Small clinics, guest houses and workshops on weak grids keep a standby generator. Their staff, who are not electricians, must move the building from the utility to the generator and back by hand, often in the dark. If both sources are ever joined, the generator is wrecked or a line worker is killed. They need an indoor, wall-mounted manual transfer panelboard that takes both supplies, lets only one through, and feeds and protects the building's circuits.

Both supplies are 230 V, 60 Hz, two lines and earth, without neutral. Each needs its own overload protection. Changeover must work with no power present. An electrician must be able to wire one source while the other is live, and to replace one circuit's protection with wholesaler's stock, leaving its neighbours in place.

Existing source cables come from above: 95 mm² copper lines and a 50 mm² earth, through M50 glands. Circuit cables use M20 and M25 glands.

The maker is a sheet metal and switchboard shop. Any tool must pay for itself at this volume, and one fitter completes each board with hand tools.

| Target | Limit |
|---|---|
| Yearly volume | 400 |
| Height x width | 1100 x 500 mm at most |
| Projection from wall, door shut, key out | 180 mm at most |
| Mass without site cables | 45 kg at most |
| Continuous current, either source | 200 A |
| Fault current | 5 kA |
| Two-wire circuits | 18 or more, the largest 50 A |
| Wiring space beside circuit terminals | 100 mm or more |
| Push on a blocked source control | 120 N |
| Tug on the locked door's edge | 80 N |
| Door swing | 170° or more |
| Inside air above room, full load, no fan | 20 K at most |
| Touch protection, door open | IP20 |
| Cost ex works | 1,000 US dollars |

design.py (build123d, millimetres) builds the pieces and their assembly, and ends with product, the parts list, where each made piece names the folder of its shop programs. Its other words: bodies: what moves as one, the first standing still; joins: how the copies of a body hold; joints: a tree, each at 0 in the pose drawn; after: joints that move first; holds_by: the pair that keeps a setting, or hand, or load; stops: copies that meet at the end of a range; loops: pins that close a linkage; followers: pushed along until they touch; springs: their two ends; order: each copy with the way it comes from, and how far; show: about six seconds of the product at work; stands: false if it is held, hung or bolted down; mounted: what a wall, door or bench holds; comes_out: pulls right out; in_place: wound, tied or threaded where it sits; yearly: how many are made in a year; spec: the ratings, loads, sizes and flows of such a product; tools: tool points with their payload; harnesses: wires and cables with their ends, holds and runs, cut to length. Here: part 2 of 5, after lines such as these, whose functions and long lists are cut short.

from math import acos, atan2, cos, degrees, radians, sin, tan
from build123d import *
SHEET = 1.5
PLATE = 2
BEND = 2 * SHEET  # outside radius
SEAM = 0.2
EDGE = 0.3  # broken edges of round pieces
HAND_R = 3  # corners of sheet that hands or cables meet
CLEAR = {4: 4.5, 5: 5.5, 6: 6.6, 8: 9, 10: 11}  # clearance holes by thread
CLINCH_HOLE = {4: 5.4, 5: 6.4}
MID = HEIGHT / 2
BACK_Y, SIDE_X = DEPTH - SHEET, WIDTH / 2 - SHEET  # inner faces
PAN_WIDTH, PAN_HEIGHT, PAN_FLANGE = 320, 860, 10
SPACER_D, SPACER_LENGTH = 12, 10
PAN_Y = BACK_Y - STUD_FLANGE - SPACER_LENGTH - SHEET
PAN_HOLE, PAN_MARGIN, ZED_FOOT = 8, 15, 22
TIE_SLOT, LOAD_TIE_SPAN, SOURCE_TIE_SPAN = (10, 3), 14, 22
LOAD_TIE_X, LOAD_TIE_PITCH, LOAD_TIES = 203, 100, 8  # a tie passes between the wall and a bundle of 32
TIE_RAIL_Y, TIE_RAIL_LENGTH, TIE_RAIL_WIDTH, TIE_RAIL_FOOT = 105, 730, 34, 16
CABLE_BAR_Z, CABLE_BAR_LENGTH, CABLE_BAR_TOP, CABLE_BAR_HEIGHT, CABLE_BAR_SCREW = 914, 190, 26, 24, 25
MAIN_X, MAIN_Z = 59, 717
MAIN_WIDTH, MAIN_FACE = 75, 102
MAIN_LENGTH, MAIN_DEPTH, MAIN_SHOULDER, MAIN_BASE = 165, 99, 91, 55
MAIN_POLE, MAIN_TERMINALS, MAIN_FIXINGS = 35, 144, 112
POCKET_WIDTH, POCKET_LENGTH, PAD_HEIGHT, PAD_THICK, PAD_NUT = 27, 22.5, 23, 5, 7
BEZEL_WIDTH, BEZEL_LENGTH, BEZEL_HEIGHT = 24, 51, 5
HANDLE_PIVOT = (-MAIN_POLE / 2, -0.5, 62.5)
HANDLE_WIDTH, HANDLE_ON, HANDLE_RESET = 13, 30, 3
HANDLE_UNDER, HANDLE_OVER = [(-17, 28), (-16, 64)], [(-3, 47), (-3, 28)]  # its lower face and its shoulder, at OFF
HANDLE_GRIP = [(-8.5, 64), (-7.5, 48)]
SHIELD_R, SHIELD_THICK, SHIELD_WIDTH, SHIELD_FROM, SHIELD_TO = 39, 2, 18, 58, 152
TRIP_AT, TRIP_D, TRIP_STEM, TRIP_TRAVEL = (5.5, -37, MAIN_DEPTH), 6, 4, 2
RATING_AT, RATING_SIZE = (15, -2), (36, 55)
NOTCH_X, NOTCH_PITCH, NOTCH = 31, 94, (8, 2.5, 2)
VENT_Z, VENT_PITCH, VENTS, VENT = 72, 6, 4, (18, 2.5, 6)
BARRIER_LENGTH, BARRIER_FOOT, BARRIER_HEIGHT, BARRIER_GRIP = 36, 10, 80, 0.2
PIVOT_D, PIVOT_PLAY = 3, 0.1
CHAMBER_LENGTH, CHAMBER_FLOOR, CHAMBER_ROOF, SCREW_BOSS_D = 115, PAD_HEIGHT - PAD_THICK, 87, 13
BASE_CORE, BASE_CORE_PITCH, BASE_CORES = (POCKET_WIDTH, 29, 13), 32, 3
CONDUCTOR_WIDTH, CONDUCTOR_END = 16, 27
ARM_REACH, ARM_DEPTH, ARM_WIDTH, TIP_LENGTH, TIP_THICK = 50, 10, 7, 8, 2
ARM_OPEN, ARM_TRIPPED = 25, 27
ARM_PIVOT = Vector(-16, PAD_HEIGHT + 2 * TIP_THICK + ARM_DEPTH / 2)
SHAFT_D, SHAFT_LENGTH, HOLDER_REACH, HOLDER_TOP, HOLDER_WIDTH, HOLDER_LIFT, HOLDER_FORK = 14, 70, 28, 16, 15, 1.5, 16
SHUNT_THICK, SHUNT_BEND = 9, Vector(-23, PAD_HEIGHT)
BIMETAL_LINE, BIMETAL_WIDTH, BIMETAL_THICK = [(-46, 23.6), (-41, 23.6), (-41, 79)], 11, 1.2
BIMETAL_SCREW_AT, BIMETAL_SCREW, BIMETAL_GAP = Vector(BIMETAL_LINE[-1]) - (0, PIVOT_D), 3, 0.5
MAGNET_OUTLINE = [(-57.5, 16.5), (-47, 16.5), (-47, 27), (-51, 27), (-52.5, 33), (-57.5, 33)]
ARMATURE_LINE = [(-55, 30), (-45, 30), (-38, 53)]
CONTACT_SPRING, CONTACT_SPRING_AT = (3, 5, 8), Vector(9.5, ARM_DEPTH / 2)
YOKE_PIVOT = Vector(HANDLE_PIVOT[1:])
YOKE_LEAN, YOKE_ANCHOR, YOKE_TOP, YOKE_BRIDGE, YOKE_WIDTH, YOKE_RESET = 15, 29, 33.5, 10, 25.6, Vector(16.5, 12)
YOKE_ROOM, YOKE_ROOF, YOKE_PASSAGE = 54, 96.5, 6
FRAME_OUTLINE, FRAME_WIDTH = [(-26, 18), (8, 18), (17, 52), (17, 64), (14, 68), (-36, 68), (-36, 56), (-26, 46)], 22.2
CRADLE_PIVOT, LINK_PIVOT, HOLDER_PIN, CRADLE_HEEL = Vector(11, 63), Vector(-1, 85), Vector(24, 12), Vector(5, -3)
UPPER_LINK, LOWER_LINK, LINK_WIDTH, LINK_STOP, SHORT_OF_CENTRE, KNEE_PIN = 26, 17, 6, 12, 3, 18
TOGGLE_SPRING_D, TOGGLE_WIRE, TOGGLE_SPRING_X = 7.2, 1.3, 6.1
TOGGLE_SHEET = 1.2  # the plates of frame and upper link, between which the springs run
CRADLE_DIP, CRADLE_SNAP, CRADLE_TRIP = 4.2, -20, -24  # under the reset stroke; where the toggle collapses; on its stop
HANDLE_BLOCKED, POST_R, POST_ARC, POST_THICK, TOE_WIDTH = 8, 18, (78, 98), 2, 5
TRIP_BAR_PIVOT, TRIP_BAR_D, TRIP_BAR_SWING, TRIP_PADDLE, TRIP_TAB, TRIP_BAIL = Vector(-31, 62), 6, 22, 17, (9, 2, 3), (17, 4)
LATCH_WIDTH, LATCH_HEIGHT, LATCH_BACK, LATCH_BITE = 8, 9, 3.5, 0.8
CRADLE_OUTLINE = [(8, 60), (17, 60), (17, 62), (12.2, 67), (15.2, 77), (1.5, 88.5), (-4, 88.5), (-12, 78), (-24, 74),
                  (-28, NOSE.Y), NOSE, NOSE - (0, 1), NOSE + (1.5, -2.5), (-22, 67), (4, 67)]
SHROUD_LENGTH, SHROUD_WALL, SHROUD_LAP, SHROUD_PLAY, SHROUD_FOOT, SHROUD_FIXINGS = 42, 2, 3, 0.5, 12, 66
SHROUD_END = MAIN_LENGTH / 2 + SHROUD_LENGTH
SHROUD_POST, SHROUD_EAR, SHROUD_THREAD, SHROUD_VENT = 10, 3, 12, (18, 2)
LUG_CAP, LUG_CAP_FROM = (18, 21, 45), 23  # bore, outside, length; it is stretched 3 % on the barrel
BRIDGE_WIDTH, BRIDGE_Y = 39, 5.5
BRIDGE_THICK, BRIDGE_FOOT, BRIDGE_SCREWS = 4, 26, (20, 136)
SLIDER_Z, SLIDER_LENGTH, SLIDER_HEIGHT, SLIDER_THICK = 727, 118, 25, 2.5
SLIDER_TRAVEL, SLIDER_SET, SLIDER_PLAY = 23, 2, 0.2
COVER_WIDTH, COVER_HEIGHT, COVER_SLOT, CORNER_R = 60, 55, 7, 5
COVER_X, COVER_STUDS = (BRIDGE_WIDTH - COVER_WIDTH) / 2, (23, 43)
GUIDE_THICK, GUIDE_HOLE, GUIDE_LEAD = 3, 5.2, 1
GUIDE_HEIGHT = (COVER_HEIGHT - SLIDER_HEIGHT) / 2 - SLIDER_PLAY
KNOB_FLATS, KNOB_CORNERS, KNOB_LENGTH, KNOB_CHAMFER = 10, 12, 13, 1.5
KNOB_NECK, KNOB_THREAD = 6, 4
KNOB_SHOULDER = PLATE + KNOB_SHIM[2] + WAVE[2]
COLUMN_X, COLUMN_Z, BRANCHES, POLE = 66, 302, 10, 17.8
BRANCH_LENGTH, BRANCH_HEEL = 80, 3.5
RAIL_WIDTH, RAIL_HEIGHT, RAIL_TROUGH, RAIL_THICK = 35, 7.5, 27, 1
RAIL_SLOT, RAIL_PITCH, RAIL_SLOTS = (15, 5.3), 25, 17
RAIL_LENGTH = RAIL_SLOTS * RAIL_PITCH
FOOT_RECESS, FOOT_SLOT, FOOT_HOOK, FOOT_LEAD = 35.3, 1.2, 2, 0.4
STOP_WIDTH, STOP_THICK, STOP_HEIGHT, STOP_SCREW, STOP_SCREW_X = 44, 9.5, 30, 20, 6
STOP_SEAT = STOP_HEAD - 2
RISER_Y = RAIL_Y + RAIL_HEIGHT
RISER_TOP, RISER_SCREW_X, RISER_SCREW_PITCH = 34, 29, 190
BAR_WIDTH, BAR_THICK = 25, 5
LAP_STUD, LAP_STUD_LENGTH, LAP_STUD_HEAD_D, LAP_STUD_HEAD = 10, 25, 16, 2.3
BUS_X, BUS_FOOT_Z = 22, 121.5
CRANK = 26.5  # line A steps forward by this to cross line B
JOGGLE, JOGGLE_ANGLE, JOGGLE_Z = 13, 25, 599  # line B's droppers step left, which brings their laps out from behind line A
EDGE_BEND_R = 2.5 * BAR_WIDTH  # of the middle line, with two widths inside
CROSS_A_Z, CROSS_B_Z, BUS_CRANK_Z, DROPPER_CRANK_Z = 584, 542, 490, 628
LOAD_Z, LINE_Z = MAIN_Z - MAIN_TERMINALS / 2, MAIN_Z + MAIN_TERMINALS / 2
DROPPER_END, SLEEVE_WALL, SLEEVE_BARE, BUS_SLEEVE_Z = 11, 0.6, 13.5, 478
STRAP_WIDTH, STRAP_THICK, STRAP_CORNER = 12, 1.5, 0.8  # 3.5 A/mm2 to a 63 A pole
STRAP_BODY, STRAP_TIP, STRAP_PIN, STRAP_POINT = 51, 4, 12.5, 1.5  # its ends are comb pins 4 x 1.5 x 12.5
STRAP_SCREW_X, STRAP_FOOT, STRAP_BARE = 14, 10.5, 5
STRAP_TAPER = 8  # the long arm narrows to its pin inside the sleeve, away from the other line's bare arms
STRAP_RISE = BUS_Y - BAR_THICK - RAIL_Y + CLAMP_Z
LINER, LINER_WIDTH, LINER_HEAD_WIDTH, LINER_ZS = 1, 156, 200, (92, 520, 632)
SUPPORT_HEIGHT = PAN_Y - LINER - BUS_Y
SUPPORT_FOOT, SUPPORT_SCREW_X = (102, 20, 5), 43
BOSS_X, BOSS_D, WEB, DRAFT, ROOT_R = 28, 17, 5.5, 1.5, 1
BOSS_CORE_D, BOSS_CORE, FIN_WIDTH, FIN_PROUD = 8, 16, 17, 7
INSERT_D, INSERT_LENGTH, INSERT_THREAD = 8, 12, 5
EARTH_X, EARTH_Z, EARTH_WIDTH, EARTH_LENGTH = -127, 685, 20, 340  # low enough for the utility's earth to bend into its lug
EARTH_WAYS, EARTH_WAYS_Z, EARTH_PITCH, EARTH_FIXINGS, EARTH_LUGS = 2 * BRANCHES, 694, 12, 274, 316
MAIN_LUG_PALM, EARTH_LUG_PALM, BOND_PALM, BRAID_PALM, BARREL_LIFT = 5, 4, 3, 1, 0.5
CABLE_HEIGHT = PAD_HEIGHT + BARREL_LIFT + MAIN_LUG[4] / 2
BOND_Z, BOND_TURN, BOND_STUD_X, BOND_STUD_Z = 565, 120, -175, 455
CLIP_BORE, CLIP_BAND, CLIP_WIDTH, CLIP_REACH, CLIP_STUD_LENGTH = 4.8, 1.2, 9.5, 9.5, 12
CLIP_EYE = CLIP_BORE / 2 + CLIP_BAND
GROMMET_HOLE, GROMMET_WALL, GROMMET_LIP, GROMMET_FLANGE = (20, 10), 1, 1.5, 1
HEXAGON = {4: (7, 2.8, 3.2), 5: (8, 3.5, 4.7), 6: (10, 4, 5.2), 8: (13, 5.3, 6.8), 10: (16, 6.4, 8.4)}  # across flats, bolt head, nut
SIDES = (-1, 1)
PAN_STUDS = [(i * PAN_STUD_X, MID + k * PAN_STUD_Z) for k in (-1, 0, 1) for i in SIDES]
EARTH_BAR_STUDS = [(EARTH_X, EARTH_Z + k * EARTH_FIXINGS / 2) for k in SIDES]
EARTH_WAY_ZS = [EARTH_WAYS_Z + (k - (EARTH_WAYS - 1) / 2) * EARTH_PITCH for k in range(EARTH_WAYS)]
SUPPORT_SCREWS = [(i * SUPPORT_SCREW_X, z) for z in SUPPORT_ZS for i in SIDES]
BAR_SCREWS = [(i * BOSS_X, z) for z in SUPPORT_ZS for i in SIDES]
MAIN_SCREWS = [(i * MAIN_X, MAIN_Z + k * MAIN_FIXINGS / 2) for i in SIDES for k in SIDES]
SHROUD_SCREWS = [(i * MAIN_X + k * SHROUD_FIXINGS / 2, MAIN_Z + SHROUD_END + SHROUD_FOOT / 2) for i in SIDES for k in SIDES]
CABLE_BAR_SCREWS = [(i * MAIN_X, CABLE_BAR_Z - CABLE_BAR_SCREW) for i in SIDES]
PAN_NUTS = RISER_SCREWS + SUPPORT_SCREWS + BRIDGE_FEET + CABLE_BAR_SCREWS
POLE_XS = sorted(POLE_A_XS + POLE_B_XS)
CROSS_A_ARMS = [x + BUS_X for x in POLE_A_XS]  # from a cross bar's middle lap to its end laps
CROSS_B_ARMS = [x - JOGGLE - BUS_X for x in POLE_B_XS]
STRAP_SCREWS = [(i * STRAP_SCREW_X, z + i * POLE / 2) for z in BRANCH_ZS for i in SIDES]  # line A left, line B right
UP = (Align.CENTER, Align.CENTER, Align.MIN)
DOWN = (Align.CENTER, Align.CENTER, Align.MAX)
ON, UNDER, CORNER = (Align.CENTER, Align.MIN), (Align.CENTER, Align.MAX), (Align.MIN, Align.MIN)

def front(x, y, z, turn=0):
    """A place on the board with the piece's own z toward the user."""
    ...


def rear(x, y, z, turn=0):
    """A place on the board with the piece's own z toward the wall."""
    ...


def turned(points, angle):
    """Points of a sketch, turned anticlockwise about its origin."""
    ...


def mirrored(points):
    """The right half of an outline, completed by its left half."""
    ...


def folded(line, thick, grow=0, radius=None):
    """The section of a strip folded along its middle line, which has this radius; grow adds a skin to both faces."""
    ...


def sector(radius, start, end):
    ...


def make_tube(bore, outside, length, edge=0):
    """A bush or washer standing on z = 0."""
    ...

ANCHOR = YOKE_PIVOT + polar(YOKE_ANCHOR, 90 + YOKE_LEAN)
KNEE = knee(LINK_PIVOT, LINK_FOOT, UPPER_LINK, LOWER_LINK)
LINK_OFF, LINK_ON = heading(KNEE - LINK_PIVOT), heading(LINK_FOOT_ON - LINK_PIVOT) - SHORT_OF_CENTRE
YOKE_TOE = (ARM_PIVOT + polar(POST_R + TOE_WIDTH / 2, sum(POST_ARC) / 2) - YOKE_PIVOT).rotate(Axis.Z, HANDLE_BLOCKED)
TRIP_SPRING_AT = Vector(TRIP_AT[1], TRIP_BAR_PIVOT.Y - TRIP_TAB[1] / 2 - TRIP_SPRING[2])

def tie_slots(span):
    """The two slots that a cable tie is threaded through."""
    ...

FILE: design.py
def make_pan():
    """Flanges toward the wall; the origin is the middle of its face."""
    side = (PAN_WIDTH - SHEET) / 2
    holes = [(PAN_HOLE, PAN_STUDS), (6, EARTH_BAR_STUDS),
             (CLINCH_HOLE[4], MAIN_SCREWS + SHROUD_SCREWS), (CLINCH_HOLE[5], PAN_NUTS)]
    with BuildPart() as pan:
        extrude(Plane.XZ * folded(mirrored([(side, -SHEET / 2), (side, -PAN_FLANGE)]), SHEET), PAN_HEIGHT / 2, both=True)
        for d, places in holes:
            with Locations(*[(x, z - MID) for x, z in places]):
                Hole(d / 2)
    return pan.part


def make_tie_rail():
    """An angle on the side wall, which holds a column's wires away from studs and earth bar; the origin is where its face meets the wall."""
    mid = SHEET / 2
    with BuildPart() as rail:
        angle = folded([(-TIE_RAIL_WIDTH, -mid), (-mid, -mid), (-mid, TIE_RAIL_FOOT)], SHEET)
        extrude(Plane.XZ * angle, TIE_RAIL_LENGTH / 2, both=True)
        fillet(rail.edges().filter_by(Axis.Z).group_by(Axis.X)[0] + rail.edges().filter_by(Axis.X).group_by(Axis.Z)[-1], HAND_R)
        with BuildSketch(), Locations((LOAD_TIE_X - SIDE_X, 0)), GridLocations(0, LOAD_TIE_PITCH, 1, LOAD_TIES):
            add(tie_slots(LOAD_TIE_SPAN))
        extrude(amount=-SHEET, mode=Mode.SUBTRACT)
    return rail.part


def zed(top, height):
    """A Z section: its top lies over the origin, its foot beyond the web, toward x."""
    mid = SHEET / 2
    web = top / 2 - mid
    return folded([(-top / 2, height - mid), (web, height - mid), (web, mid), (top / 2 + ZED_FOOT, mid)], SHEET)


def make_riser():
    """Its web is on the gutter side, away from the bus; the origin is on the pan under the rail."""
    with BuildPart() as riser:
        extrude(Plane.XZ * zed(RISER_TOP, PAN_Y - RISER_Y), RAIL_LENGTH / 2, both=True)
        with GridLocations(0, RAIL_LENGTH - RAIL_PITCH, 1, 2):
            Hole(CLINCH_HOLE[5] / 2)
        with Locations((RISER_SCREW_X, 0)), GridLocations(0, RISER_SCREW_PITCH, 1, 3):
            Hole(CLEAR[5] / 2)
    return riser.part


def make_cable_bar():
    """The four source cables are tied to it in line with their lugs, which keeps their pull off the terminals."""
    with BuildPart() as bar:
        extrude(Plane.YZ.rotated((0, 0, 180)) * zed(CABLE_BAR_TOP, CABLE_BAR_HEIGHT), CABLE_BAR_LENGTH / 2, both=True)
        corners = bar.edges().filter_by(Axis.Z).group_by(Axis.Y)
        fillet(corners[0] + corners[-1], HAND_R)
        with Locations(*[(x, z - CABLE_BAR_Z) for x, z in CABLE_BAR_SCREWS]):
            Hole(CLEAR[5] / 2)
        with BuildSketch(), Locations(*[(x, 0) for x in POLE_XS]):
            add(tie_slots(SOURCE_TIE_SPAN))
        extrude(amount=CABLE_BAR_HEIGHT, mode=Mode.SUBTRACT)
    return bar.part


def shroud_shell():
    """The closed box round a main's line lugs, with a port that fits each lug's cap; the origin is the main's."""
    with BuildPart() as shell:
        with Locations((0, MAIN_LENGTH / 2)):
            Box(MAIN_WIDTH, SHROUD_LENGTH, MAIN_SHOULDER + SHROUD_WALL, align=(*ON, Align.MIN))
        with Locations((0, MAIN_LENGTH / 2, SHROUD_WALL)):
            Box(MAIN_WIDTH - 2 * SHROUD_WALL, SHROUD_LENGTH - SHROUD_WALL, MAIN_SHOULDER - SHROUD_WALL,
                align=(*ON, Align.MIN), mode=Mode.SUBTRACT)
        with Locations(rear(0, SHROUD_END, CABLE_HEIGHT)), GridLocations(MAIN_POLE, 0, 2, 1):
            Hole((LUG_CAP[1] + SHROUD_PLAY) / 2)
    return shell.part


def make_shroud_base():
    """The half behind the cables, which stays on the pan; its post has a threaded bush for the hood's screw."""
    with BuildPart() as base:
        add(shroud_shell())
        split(bisect_by=Plane.XY.offset(CABLE_HEIGHT), keep=Keep.BOTTOM)
        with Locations((0, SHROUD_END + SHROUD_FOOT / 2)):
            Box(MAIN_WIDTH, SHROUD_FOOT, SHROUD_WALL, align=UP)
            Box(SHROUD_POST, SHROUD_FOOT, CABLE_HEIGHT, align=UP)
            with GridLocations(SHROUD_FIXINGS, 0, 2, 1):
                Hole(CLEAR[4] / 2)
            with Locations((0, 0, CABLE_HEIGHT)):
                Hole(2, SHROUD_THREAD)
    return base.part


def make_line_shroud():
    """The hood, which also covers the terminal pockets; arc gas leaves by slits well in front of the lugs."""
    with BuildPart() as hood:
        add(shroud_shell())
        split(bisect_by=Plane.XY.offset(CABLE_HEIGHT), keep=Keep.TOP)
        with Locations((0, MAIN_LENGTH / 2, MAIN_SHOULDER)):
            Box(MAIN_WIDTH, POCKET_LENGTH + SHROUD_LAP, SHROUD_WALL, align=(*UNDER, Align.MIN))
        with Locations((0, SHROUD_END + SHROUD_FOOT / 2, CABLE_HEIGHT)):
            Box(SHROUD_POST, SHROUD_FOOT, SHROUD_EAR, align=UP)
            Hole(CLEAR[4] / 2)
        with BuildSketch(Plane.XZ.offset(-SHROUD_END)), Locations((0, VENT_Z)), GridLocations(MAIN_POLE, VENT_PITCH, 2, VENTS):
            Rectangle(*SHROUD_VENT)
        extrude(amount=SHROUD_WALL, mode=Mode.SUBTRACT)
    return hood.part


def make_din_rail():
    """EN 60715 TH35-7.5; z = 0 is the face of the lips."""
    lip, wall = RAIL_WIDTH / 2, RAIL_TROUGH / 2
    with BuildPart() as rail:
        with BuildSketch(Plane.XZ):
            Polygon(*mirrored([(wall, -RAIL_HEIGHT), (wall, -RAIL_THICK), (lip, -RAIL_THICK), (lip, 0)]), align=None)
            Rectangle(RAIL_TROUGH - 2 * RAIL_THICK, 2 * (RAIL_HEIGHT - RAIL_THICK), mode=Mode.SUBTRACT)
        extrude(amount=RAIL_LENGTH / 2, both=True)
        with BuildSketch(), GridLocations(0, RAIL_PITCH, 1, RAIL_SLOTS):
            SlotOverall(*RAIL_SLOT, rotation=90)
        extrude(amount=-RAIL_HEIGHT, mode=Mode.SUBTRACT)
    return rail.part


def rail_foot():
    """The room that an EN 60715 foot leaves for the rail; its hooks have a lead-in."""
    tip, root = RAIL_WIDTH / 2 - FOOT_HOOK, FOOT_RECESS / 2
    with BuildSketch() as room:
        Polygon(*mirrored([(tip, -BRANCH_HEEL), (tip, -FOOT_SLOT - FOOT_LEAD), (root, -FOOT_SLOT), (root, 0)]), align=None)
    return room.sketch


def make_end_stop():
    half = STOP_WIDTH / 2
    with BuildPart() as stop:
        with BuildSketch(Plane.XZ):
            Polygon(*mirrored([(half, -BRANCH_HEEL), (half, STOP_SEAT), (half / 2, STOP_HEIGHT)]), align=None)
            add(rail_foot(), mode=Mode.SUBTRACT)
        extrude(amount=STOP_THICK / 2, both=True)
        with Locations((STOP_SCREW_X, 0, STOP_HEIGHT)):
            CounterBoreHole(1.5, 3.2, STOP_HEIGHT - STOP_SEAT)
    return stop.part


# ---------------------------------------------------------------- Bus

def make_insulating_sheet():
    """Covers the pan behind bars and links; the origin is at the middle support."""
    foot, neck, head = (z - COLUMN_Z for z in LINER_ZS)
    with BuildPart() as sheet:
        with BuildSketch() as plan:
            Polygon(*mirrored([(LINER_WIDTH / 2, foot), (LINER_WIDTH / 2, neck),
                               (LINER_HEAD_WIDTH / 2, neck), (LINER_HEAD_WIDTH / 2, head)]), align=None)
            fillet(plan.vertices(), HAND_R)
        extrude(amount=LINER)
        with Locations(*[(x, z - COLUMN_Z) for x, z in SUPPORT_SCREWS]):
            Hole(CLEAR[6] / 2)
    return sheet.part


def make_bus_support():
    """Two cored posts on a foot, tied by a web; the fin between the bars lengthens the creepage path."""
    length, width, thick = SUPPORT_FOOT
    with BuildPart() as support:
        with BuildSketch():
            RectangleRounded(length, width, 4)
            with GridLocations(2 * SUPPORT_SCREW_X, 0, 2, 1):
                Circle(CLEAR[5] / 2, mode=Mode.SUBTRACT)
        extrude(amount=thick, taper=DRAFT)
        with BuildSketch(), GridLocations(2 * BOSS_X, 0, 2, 1):
            Circle(BOSS_D / 2)
        extrude(amount=SUPPORT_HEIGHT, taper=DRAFT)
        with BuildSketch():
            Rectangle(2 * BOSS_X, WEB)
        extrude(amount=SUPPORT_HEIGHT - BAR_THICK, taper=DRAFT)
        with BuildSketch():
            RectangleRounded(WEB, FIN_WIDTH, 2)
        extrude(amount=SUPPORT_HEIGHT + FIN_PROUD, taper=DRAFT)
        deck = support.faces().filter_by(Plane.XY).sort_by(Axis.Z)[1]
        fillet(deck.inner_wires().sort_by(SortBy.LENGTH)[-1].edges(), ROOT_R)
        with BuildSketch(), GridLocations(2 * BOSS_X, 0, 2, 1):
            Circle(BOSS_CORE_D / 2)
        extrude(amount=BOSS_CORE, taper=DRAFT, mode=Mode.SUBTRACT)
        with Locations((0, 0, SUPPORT_HEIGHT)), GridLocations(2 * BOSS_X, 0, 2, 1):
            Hole(INSERT_D / 2, INSERT_LENGTH)
    return support.part


def make_support_insert():
    with BuildPart() as insert:
        Cylinder(INSERT_D / 2, INSERT_LENGTH, align=DOWN)
        Hole(INSERT_THREAD / 2, INSERT_LENGTH - 1)
    return insert.part


def busbar_line(lap_z, crank, start_z=BUS_FOOT_Z, above=BAR_WIDTH / 2):
    """The middle line of a busbar, from start_z to above its lap's stud."""
    mid, top, knee = BAR_THICK / 2, lap_z + above - BUS_FOOT_Z, BUS_CRANK_Z - BUS_FOOT_Z
    step = [(knee, mid), (knee + crank, mid + crank)] if crank else []
    return [(start_z - BUS_FOOT_Z, mid), *step, (top, mid + crank)]


def busbar(side, lap_z, crank):
    """An upright bar, tapped M5 for its ten straps; the origin is the middle of its back at the lower end."""
    with BuildPart() as bar:
        extrude(Plane.YZ * folded(busbar_line(lap_z, crank), BAR_THICK), BAR_WIDTH / 2, both=True)
        for d, places in ((5, STRAP_SCREWS), (CLEAR[5], BAR_SCREWS), (CLEAR[LAP_STUD], [(side * BUS_X, lap_z)])):
            with Locations(*[(x - side * BUS_X, z - BUS_FOOT_Z) for x, z in places if x * side > 0]):
                Hole(d / 2)
    return bar.part


def make_busbar_a():
    return busbar(-1, CROSS_A_Z, CRANK)


def make_busbar_b():
    return busbar(1, CROSS_B_Z, 0)


def cross_bar(left, right):
    """Joins like poles of the two mains; the origin is at the seat of the busbar's stud."""
    with BuildPart() as bar:
        with Locations(((left + right) / 2, 0)):
            Box(right - left + BAR_WIDTH, BAR_WIDTH, BAR_THICK, align=UP)
        Hole(LAP_STUD / 2)
        with Locations((left, 0), (right, 0)):
            Hole(CLEAR[LAP_STUD] / 2)
    return bar.part


def make_cross_bar_a():
    return cross_bar(*CROSS_A_ARMS)


def make_cross_bar_b():
    return cross_bar(*CROSS_B_ARMS)


def dropper_a_line(above=DROPPER_END, below=BAR_WIDTH / 2):
    """Its middle line seen from the side, from above its terminal bolt to below its lap's stud."""
    mid, knee = BAR_THICK / 2, DROPPER_CRANK_Z - LOAD_Z
    return [(above, mid), (knee, mid), (knee - CRANK, mid + CRANK), (CROSS_A_Z - LOAD_Z - below, mid + CRANK)]


def dropper_b_line(above=DROPPER_END, below=BAR_WIDTH / 2):
    """The same for line B, seen from the front."""
    knee, run = JOGGLE_Z - LOAD_Z, JOGGLE / tan(radians(JOGGLE_ANGLE))
    return [(0, above), (0, knee), (-JOGGLE, knee - run), (-JOGGLE, CROSS_B_Z - LOAD_Z - below)]


def make_dropper_a():
    """Cranked forward on the flat."""
    with BuildPart() as bar:
        extrude(Plane.YZ * folded(dropper_a_line(), BAR_THICK), BAR_WIDTH / 2, both=True)
        Hole(CLEAR[8] / 2)
        with Locations((0, CROSS_A_Z - LOAD_Z)):
            Hole(LAP_STUD / 2)
    return bar.part


def make_dropper_b():
    """Joggled sideways on edge."""
    with BuildPart() as bar:
        extrude(Plane.XY.offset(BAR_THICK / 2) * folded(dropper_b_line(), BAR_WIDTH, radius=EDGE_BEND_R), BAR_THICK / 2, both=True)
        Hole(CLEAR[8] / 2)
        with Locations((-JOGGLE, CROSS_B_Z - LOAD_Z)):
            Hole(LAP_STUD / 2)
    return bar.part


def sleeve(line, width=BAR_WIDTH, thick=BAR_THICK):
    """Heat-shrink tube on a bar or strap, along this stretch of its middle line."""
    with BuildPart() as tube:
        extrude(Plane.YZ * folded(line, thick, SLEEVE_WALL), width / 2 + SLEEVE_WALL, both=True)
        extrude(Plane.YZ * folded(line, thick), width / 2, both=True, mode=Mode.SUBTRACT)
    return tube.part


def make_sleeve_a():
    return sleeve(dropper_a_line(-SLEEVE_BARE, -SLEEVE_BARE))


def make_sleeve_b():
    line, middle = dropper_b_line(-SLEEVE_BARE, -SLEEVE_BARE), Plane.XY.offset(BAR_THICK / 2)
    with BuildPart() as tube:
        for skin, mode in ((SLEEVE_WALL, Mode.ADD), (0, Mode.SUBTRACT)):
            extrude(middle * folded(line, BAR_WIDTH, skin, EDGE_BEND_R), BAR_THICK / 2 + skin, both=True, mode=mode)
    return tube.part


def make_bus_sleeve(lap_z, crank):
    return sleeve(busbar_line(lap_z, crank, BUS_SLEEVE_Z, -SLEEVE_BARE))


def make_cross_sleeve(arm):
    half = abs(arm) / 2 - SLEEVE_BARE
    return sleeve([(i * half, BAR_THICK / 2) for i in SIDES])


def strap_line():
    """A strap's middle line from pin to pin; it dips to its foot on the busbar."""
    low, top, end = STRAP_THICK / 2, STRAP_RISE - STRAP_THICK / 2, STRAP_BODY / 2 + STRAP_PIN
    inner, outer = (STRAP_SCREW_X + i * (STRAP_FOOT / 2 + 1.5 * STRAP_THICK) for i in SIDES)
    return [(-end, top), (inner, top), (inner, low), (outer, low), (outer, top), (end, top)]


def strap_outline(start, end):
    """The corners, each with its radius, of a strip along y with a comb pin at both ends; the long arm is at the start."""
    def pin(taper):
        return [(STRAP_TIP / 2, 0, STRAP_POINT), (STRAP_TIP / 2, STRAP_PIN, STRAP_CORNER),
                (STRAP_WIDTH / 2, STRAP_PIN + taper, STRAP_CORNER)]

    right = [(x, start + y, r) for x, y, r in pin(STRAP_TAPER)] + [(x, end - y, r) for x, y, r in reversed(pin(0))]
    return right + [(-x, y, r) for x, y, r in reversed(right)]


def strap_plan():
    """The formed strap, seen from the front."""
    line = strap_line()
    corners = strap_outline(line[0][0], line[-1][0])
    with BuildSketch() as plan:
        Polygon(*[(x, y) for x, y, _ in corners], align=None)
        for x, y, radius in corners:
            fillet(plan.vertices().sort_by_distance((x, y, 0))[0], radius)
    return plan.sketch


def make_strap():
    """Feeds a left and a right pole; the origin is midway between the columns, level with the busbars' faces."""
    with BuildPart() as strap:
        extrude(Plane.YZ * folded(strap_line(), STRAP_THICK), STRAP_WIDTH / 2, both=True)
        extrude(strap_plan(), STRAP_RISE, mode=Mode.INTERSECT)
        with Locations((0, STRAP_SCREW_X)):
            Hole(CLEAR[5] / 2)
    return strap.part


def make_strap_sleeve():
    """Covers the strap's long arm and its taper, which pass the other line's bar, screws and straps."""
    _, (inner, top), *_ = strap_line()
    line = [(STRAP_CORNER - STRAP_BODY / 2, top), (inner, top), (inner, STRAP_BARE)]
    with BuildPart() as tube:
        with BuildSketch():
            add(strap_plan())
            offset(amount=SLEEVE_WALL)
        extrude(amount=STRAP_RISE + STRAP_THICK)
        extrude(Plane.YZ * folded(line, STRAP_THICK, SLEEVE_WALL), STRAP_WIDTH, both=True, mode=Mode.INTERSECT)
        add(make_strap(), mode=Mode.SUBTRACT)
    return tube.part


def make_spacer():
    return make_tube(CLEAR[6], SPACER_D, SPACER_LENGTH, EDGE)


def make_earth_bar():
    """An M5 way for each branch, and seats for pressed-in studs: M6 for the box's bond, M8 at the ends for the sources' lugs."""
    with BuildPart() as bar:
        Box(EARTH_WIDTH, EARTH_LENGTH, BAR_THICK, align=DOWN)
        for d, pitch in ((CLEAR[6], EARTH_FIXINGS), (8, EARTH_LUGS)):
            with GridLocations(0, pitch, 1, 2):
                Hole(d / 2)
        for d, heights in ((5, EARTH_WAY_ZS), (6, [BOND_Z])):
            with Locations(*[(0, z - EARTH_Z) for z in heights]):
                Hole(d / 2)
    return bar.part


def make_lug(hole, width, thick, bore, outside, reach):
    """A tubular crimp lug or ring terminal: the palm lies on z = 0 about its hole, the barrel points along y."""
    neck = width / 2 + 1
    barrel = neck + outside / 2
    with BuildPart() as lug:
        with BuildSketch() as palm, Locations((0, 1)):
            Rectangle(width, width)
            fillet(palm.vertices().group_by(Axis.Y)[0], width / 3)
        extrude(amount=thick)
        Hole(hole / 2)
        with BuildSketch(Plane.XZ.offset(-neck)):
            Rectangle(width, thick, align=(Align.CENTER, Align.MIN))
        with BuildSketch(Plane.XZ.offset(-barrel)), Locations((0, outside / 2 + BARREL_LIFT)):
            Circle(outside / 2)
        loft(ruled=True)
        with Locations(rear(0, barrel, outside / 2 + BARREL_LIFT)):
            Cylinder(outside / 2, reach - barrel, align=UP)
            Cylinder(bore / 2, reach - barrel, align=UP, mode=Mode.SUBTRACT)
    return lug.part


def make_lug_cap():
    return make_tube(*LUG_CAP, EDGE)


def make_cable_clamp():
    """A P-clip, which its nut draws shut on the sleeve of the door's bond; the origin is under its eye."""
    with BuildPart() as clamp:
        with BuildSketch():
            Rectangle(CLIP_REACH, CLIP_WIDTH, align=(Align.MIN, Align.CENTER))
            with Locations((CLIP_REACH, 0)):
                Circle(CLIP_WIDTH / 2)
                Circle(CLEAR[4] / 2, mode=Mode.SUBTRACT)
        extrude(amount=2 * CLIP_BAND)
        with Locations(front(0, 0, CLIP_EYE)):
            Cylinder(CLIP_EYE, CLIP_WIDTH)
            Hole(CLIP_BORE / 2)
    return clamp.part


def make_grommet():
    """Oval, with a groove for the sheet, whose middle is z = 0."""
    def oval(grow):
        with BuildSketch() as plan:
            SlotOverall(*[size + 2 * grow for size in GROMMET_HOLE], rotation=90)
        return plan.sketch

    with BuildPart() as grommet:
        extrude(oval(0), SHEET / 2, both=True)
        for i in SIDES:
            extrude(Plane.XY.offset(i * SHEET / 2) * oval(GROMMET_LIP), i * GROMMET_FLANGE)
        extrude(oval(-GROMMET_WALL), SHEET + GROMMET_FLANGE, both=True, mode=Mode.SUBTRACT)
    return grommet.part


# ---------------------------------------------------------------- Interlock

def make_interlock_bracket():
    """A bridge from the pan up between the mains, which takes the push of a blocked handle; the origin is on the pan."""
    mid = BRIDGE_THICK / 2
    top, leg = PAN_Y - BRIDGE_Y, MAIN_FACE / 2 - mid
    with BuildPart() as bracket:
        hat = folded(mirrored([(leg, top - mid), (leg, mid), (MAIN_FACE / 2 + BRIDGE_FOOT, mid)]), BRIDGE_THICK)
        extrude(Plane.YZ * hat, BRIDGE_WIDTH / 2, both=True)
        with BuildSketch(), GridLocations(*BRIDGE_SCREWS, 2, 2):
            Circle(CLEAR[5] / 2)
        extrude(amount=BRIDGE_THICK, mode=Mode.SUBTRACT)
        with BuildSketch(Plane.XY.offset(top)), Locations((0, SLIDER_Z - MAIN_Z)):
            with GridLocations(*COVER_STUDS, 2, 2):
                Circle(2.5)
        extrude(amount=-BRIDGE_THICK, mode=Mode.SUBTRACT)
    return bracket.part

def make_slider_guide():
    """As long as the cover, and located by close holes on its two studs, between which the origin lies."""
    with BuildPart() as guide:
        with BuildSketch() as plan:
            with Locations((COVER_X, (COVER_HEIGHT - COVER_STUDS[1]) / 2)):
                Rectangle(COVER_WIDTH, GUIDE_HEIGHT, align=UNDER)
            fillet(plan.vertices().group_by(Axis.Y)[0], GUIDE_LEAD)
            for end, radius in ((0, CORNER_R), (-1, HAND_R)):
                fillet(plan.vertices().group_by(Axis.Y)[-1].sort_by(Axis.X)[end], radius)
        extrude(amount=GUIDE_THICK)
        with GridLocations(COVER_STUDS[0], 0, 2, 1):
            Hole(GUIDE_HOLE / 2)
    return guide.part


def make_slider():
    """Longer than the gap between the handles by one handle's width; the origin is at the knob's flush clinch stud."""
    with BuildPart() as slider:
        with BuildSketch(), Locations((HANDLE_PIVOT[0], 0)):
            RectangleRounded(SLIDER_LENGTH, SLIDER_HEIGHT, CORNER_R)
        extrude(amount=-SLIDER_THICK)
        Hole(KNOB_THREAD / 2)
    return slider.part


def make_interlock_cover():
    """Reaches left over the slider's longer arm; the ends of its slot stop the knob."""
    with BuildPart() as cover:
        with BuildSketch() as plan:
            with Locations((COVER_X, 0)):
                Rectangle(COVER_WIDTH, COVER_HEIGHT)
            fillet(plan.vertices().group_by(Axis.X)[0], CORNER_R)
            fillet(plan.vertices().group_by(Axis.X)[-1], HAND_R)
            RectangleRounded(SLIDER_TRAVEL + KNOB_NECK, COVER_SLOT, KNOB_NECK / 2, mode=Mode.SUBTRACT)
        extrude(amount=PLATE)
        with GridLocations(*COVER_STUDS, 2, 2):
            Hole(CLEAR[5] / 2)
    return cover.part


def make_slider_knob():
    """Hexagon bar, tapped M4; its neck is tightened on the slider with thread locker, and its shoulder presses the wave washer."""
    with BuildPart() as knob:
        with Locations((0, 0, KNOB_SHOULDER)):
            Cylinder(KNOB_CORNERS / 2, KNOB_LENGTH, align=UP)
        chamfer(knob.edges().sort_by(Axis.Z)[-1], KNOB_CHAMFER)
        with BuildSketch(Plane.XY.offset(KNOB_SHOULDER)):
            RegularPolygon(KNOB_FLATS / 2, 6, major_radius=False)
        extrude(amount=KNOB_LENGTH, mode=Mode.INTERSECT)
        Cylinder(KNOB_NECK / 2, KNOB_SHOULDER, align=UP)
        Hole(KNOB_THREAD / 2)
    return knob.part


# ---------------------------------------------------------------- Main breaker

def barrier_foot(tight=0):
    """The T-foot of a pole barrier, and its groove; the origin is on the breaker's end face."""
    with BuildSketch() as foot:
        Polygon(*mirrored([(2 + tight, -4), (2 + tight, -2), (1, -2), (1, 0)]), align=None)
    return foot.sketch


def main_recesses():
    """Terminal pockets and barrier grooves, open toward the user."""
    with BuildPart() as room:
        with BuildSketch(Plane.XY.offset(PAD_HEIGHT - PAD_THICK)):
            with GridLocations(MAIN_POLE, MAIN_LENGTH - POCKET_LENGTH, 2, 2):
                Rectangle(POCKET_WIDTH, POCKET_LENGTH)
        with BuildSketch(Plane.XY.offset(BARRIER_FOOT)):
            with PolarLocations(0, 2), Locations((0, MAIN_LENGTH / 2)):
                add(barrier_foot())
        extrude(amount=MAIN_DEPTH)
    return room.part


def main_chambers():
    """A chamber for each pole, with bosses left round the fixing screws."""
    with BuildPart() as room:
        with BuildSketch(Plane.XY.offset(CHAMBER_FLOOR)):
            with GridLocations(MAIN_POLE, 0, 2, 1):
                Rectangle(POCKET_WIDTH, CHAMBER_LENGTH)
            with GridLocations(0, MAIN_FIXINGS, 1, 2):
                Circle(SCREW_BOSS_D / 2, mode=Mode.SUBTRACT)
        extrude(amount=CHAMBER_ROOF - CHAMBER_FLOOR)
        with Locations((0, 0, CHAMBER_FLOOR)), GridLocations(MAIN_POLE, 0, 2, 1):
            Box(CONDUCTOR_WIDTH, MAIN_TERMINALS, PAD_THICK, align=UP)
    return room.part


def make_main_base():
    with BuildPart() as base:
        with BuildSketch():
            RectangleRounded(MAIN_WIDTH, MAIN_LENGTH, 1.5)
        extrude(amount=MAIN_BASE)
        add([main_recesses(), main_chambers()], mode=Mode.SUBTRACT)
        with GridLocations(MAIN_POLE, BASE_CORE_PITCH, 2, BASE_CORES):
            Box(*BASE_CORE, align=UP, mode=Mode.SUBTRACT)
        with Locations(TRIP_AT[:2]):  # seat of the trip bar's spring
            Cylinder(TRIP_D / 2, TRIP_SPRING_AT.Y, align=UP)
        with GridLocations(MAIN_POLE, 0, 2, 1), Locations(Plane.YZ):
            add(make_main_magnet(), mode=Mode.SUBTRACT)
        with Locations(Plane.YZ), Locations(ARM_PIVOT):
            Cylinder(SHAFT_D / 2 + PIVOT_PLAY, SHAFT_LENGTH + 2 * PIVOT_PLAY, mode=Mode.SUBTRACT)
        with Locations((0, 0, PAD_HEIGHT)), GridLocations(MAIN_POLE, MAIN_TERMINALS, 2, 2):
            Box(HEXAGON[8][0], HEXAGON[8][0], PAD_THICK + PAD_NUT + 4, align=DOWN, mode=Mode.SUBTRACT)
        with GridLocations(0, MAIN_FIXINGS, 1, 2):
            Hole(CLEAR[4] / 2)
    return base.part


def make_main_cover():
    pivot = Plane(HANDLE_PIVOT, x_dir=(0, 1, 0), z_dir=(1, 0, 0))
    with BuildPart() as cover:
        with BuildSketch(Plane.XY.offset(MAIN_BASE)):
            RectangleRounded(MAIN_WIDTH, MAIN_LENGTH, 1.5)
        extrude(amount=MAIN_SHOULDER - MAIN_BASE)
        with BuildSketch(Plane.XY.offset(MAIN_SHOULDER)):
            RectangleRounded(MAIN_WIDTH, MAIN_FACE, 1.5)
        extrude(amount=MAIN_DEPTH - MAIN_SHOULDER)
        chamfer(cover.edges().group_by(Axis.Z)[-1], 1)
        with BuildSketch(Plane.XY.offset(MAIN_DEPTH)), Locations(HANDLE_PIVOT[:2]):
            RectangleRounded(BEZEL_WIDTH, BEZEL_LENGTH, 2)
        extrude(amount=BEZEL_HEIGHT, taper=8)
        with BuildSketch(Plane.XY.offset(MAIN_DEPTH)), Locations(RATING_AT):  # seat of the rating plate
            RectangleRounded(*RATING_SIZE, 1)
        extrude(amount=-0.3, mode=Mode.SUBTRACT)
        with Locations((NOTCH_X, 0, MAIN_DEPTH)), GridLocations(0, NOTCH_PITCH, 1, 2):  # where the face is prised off
            Box(*NOTCH, mode=Mode.SUBTRACT)
        add([main_recesses(), main_chambers()], mode=Mode.SUBTRACT)
        with Locations(HANDLE_PIVOT[:2]):
            Box(POCKET_WIDTH, YOKE_ROOM, YOKE_ROOF, align=UP, mode=Mode.SUBTRACT)
        with Locations(front(0, MAIN_LENGTH / 2 - POCKET_LENGTH, VENT_Z)), GridLocations(MAIN_POLE, VENT_PITCH, 2, VENTS):
            Box(*VENT, mode=Mode.SUBTRACT)
        with GridLocations(0, MAIN_FIXINGS, 1, 2):
            Hole(4)
        with BuildSketch(pivot):
            Polygon(*turned(HANDLE_UNDER, HANDLE_RESET), *turned(HANDLE_OVER, -HANDLE_ON), align=None)
        extrude(amount=HANDLE_WIDTH / 2 + 0.5, both=True, mode=Mode.SUBTRACT)
        swing = sector(SHIELD_R + 0.3, SHIELD_FROM - HANDLE_ON, SHIELD_TO + HANDLE_RESET)
        extrude(pivot * swing, SHIELD_WIDTH / 2 + 0.2, both=True, mode=Mode.SUBTRACT)
        with Locations(Plane.YZ), Locations(TRIP_BAR_PIVOT):
            Cylinder(TRIP_BAR_D / 2 + PIVOT_PLAY, MAIN_POLE, mode=Mode.SUBTRACT)
        with Locations(TRIP_AT):
            CounterBoreHole(PIVOT_D / 2, TRIP_D / 2 + PIVOT_PLAY, TRIP_STEM, MAIN_DEPTH - CHAMBER_ROOF)
            with Locations((0, 0, -TRIP_STEM)):
                Box(TRIP_D + 2.2, TRIP_D + 2.2, TRIP_STEM + TRIP_TRAVEL, align=DOWN, mode=Mode.SUBTRACT)
    return cover.part


def make_main_handle():
    """Built at OFF, about the pivot of the yoke that its saddle sits on."""
    with BuildPart() as handle:
        with BuildSketch(Plane.YZ):
            Polygon(*HANDLE_UNDER, *HANDLE_GRIP, *HANDLE_OVER, align=None)
        extrude(amount=HANDLE_WIDTH / 2, both=True)
        fillet(handle.edges().group_by(Axis.Z)[-1], 1.2)
        extrude(Plane.YZ * sector(SHIELD_R, SHIELD_FROM, SHIELD_TO), SHIELD_WIDTH / 2, both=True)
        Cylinder(SHIELD_R - SHIELD_THICK, SHIELD_WIDTH, rotation=(0, 90, 0), mode=Mode.SUBTRACT)
        with BuildSketch(Plane.YZ), Locations(Rot(Z=YOKE_LEAN)), Locations((0, YOKE_TOP - SHEET)):
            Rectangle(YOKE_BRIDGE + 2 * SHIELD_THICK, SHIELD_R - YOKE_TOP, align=ON)
            Rectangle(YOKE_BRIDGE, SHEET, align=ON, mode=Mode.SUBTRACT)
        extrude(amount=SHIELD_WIDTH / 2, both=True)
    return handle.part


def make_trip_button():
    with BuildPart() as button:
        with Locations((0, 0, -TRIP_STEM)):
            Cylinder(TRIP_D / 2, TRIP_STEM + 0.6, align=UP)
            fillet(button.edges().sort_by(Axis.Z)[-1], 0.6)
            Box(TRIP_D + 2, TRIP_D + 2, TRIP_STEM, align=DOWN)
        Cylinder(PIVOT_D / 2 - PIVOT_PLAY, MAIN_DEPTH - TRIP_BAR_PIVOT.Y - TRIP_TAB[1] / 2, align=DOWN)
        fillet(button.edges().sort_by(Axis.Z)[0], 1)
    return button.part


def make_main_terminal():
    """An M8 pad with its captive nut."""
    with BuildPart() as pad:
        Box(BAR_WIDTH, MAIN_LENGTH - MAIN_TERMINALS, PAD_THICK, align=DOWN)
        Box(HEXAGON[8][0], HEXAGON[8][0], PAD_THICK + PAD_NUT, align=DOWN)
        Hole(4)
    return pad.part


def make_pole_barrier():
    with BuildPart() as barrier:
        with BuildSketch():
            add(barrier_foot(BARRIER_GRIP))
            Rectangle(2, BARRIER_LENGTH, align=(Align.CENTER, Align.MIN))
        extrude(amount=BARRIER_HEIGHT)
        fillet(barrier.edges().filter_by(Axis.X).group_by(Axis.Y)[-1], 5)
    return barrier.part


# The works of both kinds of breaker are built in side view, with their own z across the poles. What their maker rivets or
# welds together is one piece, as are the plates of one chute, and the mains' armatures stand at rest

def make_main_conductor():
    """Leads from a terminal's pad into the chamber: of copper to the fixed tip, of manganin as the trip unit's heater."""
    with BuildPart() as conductor, Locations((CONDUCTOR_END, CHAMBER_FLOOR)):
        Box(MAIN_TERMINALS - MAIN_LENGTH / 2 - CONDUCTOR_END, PAD_THICK, CONDUCTOR_WIDTH, align=(*CORNER, Align.CENTER))
    return conductor.part


def make_contact_tip():
    with BuildPart() as tip:
        Box(TIP_LENGTH, TIP_THICK, ARM_WIDTH, align=(*UNDER, Align.CENTER))
    return tip.part


def make_contact_arm():
    with BuildPart() as arm:
        with BuildSketch() as side:
            Rectangle(ARM_REACH + TIP_LENGTH / 2, ARM_DEPTH, align=(Align.MIN, Align.CENTER))
            chamfer(side.vertices().group_by(Axis.X)[-1].sort_by(Axis.Y)[-1], ARM_DEPTH / 2)
            Circle(ARM_DEPTH / 2)
        extrude(amount=ARM_WIDTH / 2, both=True)
        Hole((PIVOT_D + PIVOT_PLAY) / 2)
    return arm.part


def make_contact_shaft():
    """Carries both arms; each lies in its holder under a spring, and lifts off the holder's floor once the tips meet."""
    with BuildPart() as shaft:
        Cylinder(SHAFT_D / 2, SHAFT_LENGTH)
        poles = [Plane.XY.offset(i * MAIN_POLE / 2) for i in SIDES]
        with BuildSketch(*poles), Locations((0, -SHAFT_D / 2)):
            Rectangle(HOLDER_REACH, HOLDER_TOP + SHAFT_D / 2, align=CORNER)
        extrude(amount=HOLDER_WIDTH / 2, both=True)
        with BuildSketch(*poles):
            Rectangle(SHAFT_D, 2 * SHAFT_D, align=(Align.MAX, Align.CENTER))
            with Locations((0, -ARM_DEPTH / 2)):
                Rectangle(HOLDER_REACH, ARM_DEPTH + HOLDER_LIFT, align=CORNER)
            Circle(PIVOT_D / 2, mode=Mode.SUBTRACT)
        extrude(amount=ARM_WIDTH / 2 + PIVOT_PLAY, both=True, mode=Mode.SUBTRACT)
        with Locations(*poles), Locations(rear(*CONTACT_SPRING_AT)):
            Cylinder(CONTACT_SPRING[1] / 2 + SEAM, CONTACT_SPRING[2], align=UP, mode=Mode.SUBTRACT)
        with BuildSketch(poles[0]), Locations(HOLDER_PIN):  # fork for the lower link
            with Locations((0, -LINK_WIDTH / 2 - SEAM)):
                Rectangle(HOLDER_FORK, HOLDER_TOP, align=ON)
            Circle(PIVOT_D / 2, mode=Mode.SUBTRACT)
        extrude(amount=PLATE / 2 + PIVOT_PLAY, both=True, mode=Mode.SUBTRACT)
        for i in SIDES:  # posts under the yoke's toes
            extrude(poles[0].offset(i * (FRAME_WIDTH / 2 + SEAM)) * sector(POST_R, *POST_ARC), i * POST_THICK)
    return shaft.part


def make_main_shunt():
    """Braid, welded to the load conductor and to the arm's hub."""
    rise = ARM_PIVOT.Y - SHUNT_BEND.Y
    with BuildPart() as shunt:
        with BuildSketch():
            with Locations(SHUNT_BEND - ARM_PIVOT):
                add(sector(rise + SHUNT_THICK / 2, 90, 180))
                Circle(rise - SHUNT_THICK / 2, mode=Mode.SUBTRACT)
            Rectangle(ARM_PIVOT.X - SHUNT_BEND.X, SHUNT_THICK, align=(Align.MAX, Align.CENTER))
            Circle(ARM_DEPTH / 2, mode=Mode.SUBTRACT)
        extrude(amount=ARM_WIDTH / 2, both=True)
    return shunt.part


def make_arc_chute(start, end, width, first, pitch, count, thick, slot=0):
    """Notched steel plates that touch nothing but their fibre wrap, in which their tabs stand."""
    half = width / 6
    with BuildPart() as chute:
        with Locations(*[((start + end) / 2, first + k * pitch) for k in range(count)]):
            Box(end - start, thick, width - 2 * thick, align=(*ON, Align.CENTER))
            Box((end - start) / 3, thick, width, align=(*ON, Align.CENTER))
        with BuildSketch(Plane.XZ), Locations((start + slot, 0)):
            Polygon((-width, -half), (0, -half), (1.5 * half, 0), (0, half), (-width, half), align=None)
        extrude(amount=-first - count * pitch, mode=Mode.SUBTRACT)
    return chute.part


def make_chute_wrap(start, end, width, first, pitch, count, thick):
    """Two insulating cheeks and a vented back, which stand on the chamber's floor."""
    high = first + count * pitch
    with BuildPart() as wrap:
        with Locations((start, 0)):
            Box(end - start + thick, high, width, align=(*CORNER, Align.CENTER))
            Box(end - start, high, width - 2 * thick, align=(*CORNER, Align.CENTER), mode=Mode.SUBTRACT)
            Box(end - start + thick, high - pitch, 2 * width / 3, align=(*CORNER, Align.CENTER), mode=Mode.SUBTRACT)
        add(make_arc_chute(start, end, width, first, pitch, count, thick), mode=Mode.SUBTRACT)
    return wrap.part


def make_main_bimetal():
    """Stands on the heater and bends toward the load end, where its calibrating screw pushes the trip bar's bail."""
    with BuildPart() as bimetal:
        extrude(folded(BIMETAL_LINE, BIMETAL_THICK), BIMETAL_WIDTH / 2, both=True)
        with Locations(Location(BIMETAL_SCREW_AT, (0, 90, 0))):
            Cylinder(PIVOT_D / 2, BIMETAL_SCREW, align=DOWN)
    return bimetal.part


def make_main_magnet():
    """A steel U round the load conductor, with ears for the armature."""
    gap = CONDUCTOR_WIDTH + 2 * PIVOT_PLAY
    with BuildPart() as magnet:
        with BuildSketch():
            Polygon(*MAGNET_OUTLINE, align=None)
        extrude(amount=gap / 2 + SHEET, both=True)
        with Locations((0, CHAMBER_FLOOR)):
            Box(MAIN_LENGTH, MAIN_BASE, gap, align=(*ON, Align.CENTER), mode=Mode.SUBTRACT)
        with Locations(ARMATURE_LINE[0]):
            Hole((PIVOT_D + PIVOT_PLAY) / 2)
    return magnet.part


def make_main_armature():
    """A short circuit draws it down, and its fork strikes the trip bar on both sides of the bimetal."""
    with BuildPart() as armature:
        extrude(folded(ARMATURE_LINE, SHEET), CONDUCTOR_WIDTH / 2, both=True)
        with Locations(Vector(ARMATURE_LINE[1]) + (0, BEND)):
            Box(MAIN_BASE, MAIN_BASE, BIMETAL_WIDTH + 1, align=(*ON, Align.CENTER), mode=Mode.SUBTRACT)
        with Locations(ARMATURE_LINE[0]):
            Cylinder(PIVOT_D / 2, CONDUCTOR_WIDTH + 2 * SHEET)
    return armature.part


def make_toggle_frame():
    """Two side plates with stubs for the yoke, tied by the cradle's pin and by the pins that stop cradle and shaft on a trip."""
    cradle_stop = CRADLE_PIVOT + (CRADLE_HEEL - (0, PIVOT_D / 2)).rotate(Axis.Z, CRADLE_TRIP)
    shaft_stop = ARM_PIVOT + Vector(CONTACT_SPRING_AT.X, HOLDER_TOP + PIVOT_D / 2).rotate(Axis.Z, ARM_TRIPPED)
    with BuildPart() as frame:
        with BuildSketch():
            Polygon(*FRAME_OUTLINE, align=None)
            SlotCenterPoint((ARM_PIVOT.X, CHAMBER_FLOOR), ARM_PIVOT, SHAFT_D + PIVOT_PLAY, mode=Mode.SUBTRACT)
            with Locations(TRIP_BAR_PIVOT):
                Circle((TRIP_BAR_D + PIVOT_PLAY) / 2, mode=Mode.SUBTRACT)
        extrude(amount=FRAME_WIDTH / 2, both=True)
        with Locations(YOKE_PIVOT):
            Cylinder(PIVOT_D / 2, YOKE_WIDTH)
        Box(MAIN_LENGTH, MAIN_LENGTH, FRAME_WIDTH - 2 * TOGGLE_SHEET, mode=Mode.SUBTRACT)
        with Locations(CRADLE_PIVOT, cradle_stop, shaft_stop):
            Cylinder(PIVOT_D / 2, FRAME_WIDTH)
    return frame.part


def make_handle_yoke():
    """Built at OFF, about its pivot. The cradle trips up between the springs' two pins; the third pin presses it back."""
    with BuildPart() as yoke:
        with BuildSketch():
            SlotCenterPoint(YOKE_RESET / 2, YOKE_RESET, LINK_WIDTH)
            SlotCenterPoint(YOKE_TOE / 2, YOKE_TOE, TOE_WIDTH)
            SlotCenterPoint(YOKE_TOE / 4, YOKE_TOE / 2, YOKE_BRIDGE)
            Rectangle(YOKE_BRIDGE, YOKE_TOP, YOKE_LEAN, align=ON)
        extrude(amount=YOKE_WIDTH / 2, both=True)
        Box(MAIN_BASE, 2 * (YOKE_TOP - SHEET), YOKE_WIDTH - 2 * SHEET, rotation=(0, 0, YOKE_LEAN), mode=Mode.SUBTRACT)
        Hole((PIVOT_D + PIVOT_PLAY) / 2)
        with Locations(ANCHOR - YOKE_PIVOT, YOKE_RESET):
            Cylinder(PIVOT_D / 2, YOKE_WIDTH)
        with Locations(Rot(Z=YOKE_LEAN)), Locations((0, YOKE_TOP - SHEET)):  # lugs tie the pins' inner ends to the bridge
            Box(PIVOT_D + SHEET, LINK_WIDTH - 1, YOKE_PASSAGE + 2 * SHEET, align=(*UNDER, Align.CENTER))
            Box(YOKE_BRIDGE, LINK_WIDTH, YOKE_PASSAGE, align=(*UNDER, Align.CENTER), mode=Mode.SUBTRACT)
    return yoke.part


def make_cradle():
    """Its nose lies under the latch; its two pegs stop the upper link, collapsed and just short of centre."""
    aside = (LINK_WIDTH + PIVOT_D) / 2
    with BuildPart() as cradle:
        with BuildSketch():
            Polygon(*CRADLE_OUTLINE, align=None)
        extrude(amount=PLATE / 2, both=True)
        with Locations(CRADLE_PIVOT, LINK_PIVOT):
            Hole((PIVOT_D + PIVOT_PLAY) / 2)
        with Locations(*[LINK_PIVOT + polar(LINK_STOP, a) + polar(i * aside, a + 90) for i, a in zip(SIDES, (LINK_OFF, LINK_ON))]):
            Cylinder(PIVOT_D / 2, PLATE + 2 * TOGGLE_SHEET)
    return cradle.part


def make_upper_link():
    """A pair of plates astride the cradle, riveted on their pivot and on the knee pin."""
    gap = PLATE + 2 * PIVOT_PLAY
    with BuildPart() as link:
        with BuildSketch(*[Plane.XY.offset(i * (gap + TOGGLE_SHEET) / 2) for i in SIDES]), Locations((UPPER_LINK / 2, 0)):
            SlotCenterToCenter(UPPER_LINK, LINK_WIDTH)
        extrude(amount=TOGGLE_SHEET / 2, both=True)
        Cylinder(PIVOT_D / 2, gap)
        with Locations((UPPER_LINK, 0)):
            Cylinder(PIVOT_D / 2, KNEE_PIN)
    return link.part


def make_lower_link():
    with BuildPart() as link:
        with BuildSketch(), Locations((LOWER_LINK / 2, 0)):
            SlotCenterToCenter(LOWER_LINK, LINK_WIDTH)
        extrude(amount=PLATE / 2, both=True)
        with Locations((0, 0), (LOWER_LINK, 0)):
            Hole((PIVOT_D + PIVOT_PLAY) / 2)
    return link.part


def make_toggle_spring():
    """An extension spring along z, hooked over the knee pin and the yoke's pin."""
    length = (ANCHOR - KNEE).length
    with BuildPart() as spring:
        with BuildSketch(Plane.XZ), Locations((0, length / 2)):
            SlotCenterToCenter(length, PIVOT_D + 2 * TOGGLE_WIRE, rotation=90)
            SlotCenterToCenter(length, PIVOT_D, rotation=90, mode=Mode.SUBTRACT)
        extrude(amount=TOGGLE_WIRE / 2, both=True)
        with Locations((0, 0, length / 2)):
            Cylinder(TOGGLE_SPRING_D / 2, length - 2 * PIVOT_D)
            Cylinder(TOGGLE_SPRING_D / 2 - TOGGLE_WIRE, length - 2 * PIVOT_D, mode=Mode.SUBTRACT)
    return spring.part


def make_trip_bar():
    """Common to both poles: a bail reaches round each bimetal, a paddle hangs before each armature, a tab lies under the button."""
    wide, thick = TRIP_BAIL
    finger = BIMETAL_SCREW_AT - TRIP_BAR_PIVOT - (BIMETAL_SCREW + BIMETAL_GAP + thick / 2, 0)
    poles = [Plane.XY.offset(i * MAIN_POLE / 2) for i in SIDES]
    with BuildPart() as bar:
        with BuildSketch(*poles) as arms:
            SlotCenterPoint(finger / 2, finger, thick)
        extrude(amount=wide / 2, both=True)
        extrude(arms.sketch, (BIMETAL_WIDTH + 1) / 2, both=True, mode=Mode.SUBTRACT)
        Cylinder(TRIP_BAR_D / 2, MAIN_POLE + POCKET_WIDTH - 2 * PIVOT_PLAY)
        with Locations(*poles):
            Box(TRIP_BAR_D / 2, TRIP_PADDLE, CONDUCTOR_WIDTH, align=(Align.MAX, Align.MAX, Align.CENTER))
            with Locations(finger):
                Cylinder(thick / 2, wide)
        with Locations((0, 0, TRIP_AT[0] + SEAM)):
            Box(*TRIP_TAB, align=(Align.MAX, Align.CENTER, Align.CENTER))
        with Locations(poles[0]):
            Box(LATCH_BACK + PLATE, TRIP_BAR_D - 1, BIMETAL_WIDTH, align=(Align.MAX, Align.CENTER, Align.CENTER))
            add(make_cradle_latch(), mode=Mode.SUBTRACT)
    return bar.part


def make_cradle_latch():
    """A steel hook, set in the trip bar."""
    top = LATCH_HEIGHT + SHEET / 2
    with BuildPart() as latch:
        extrude(folded([(-LATCH_BACK, -SHEET), (-LATCH_BACK, top), (0, top)], SHEET), LATCH_WIDTH / 2, both=True)
    return latch.part
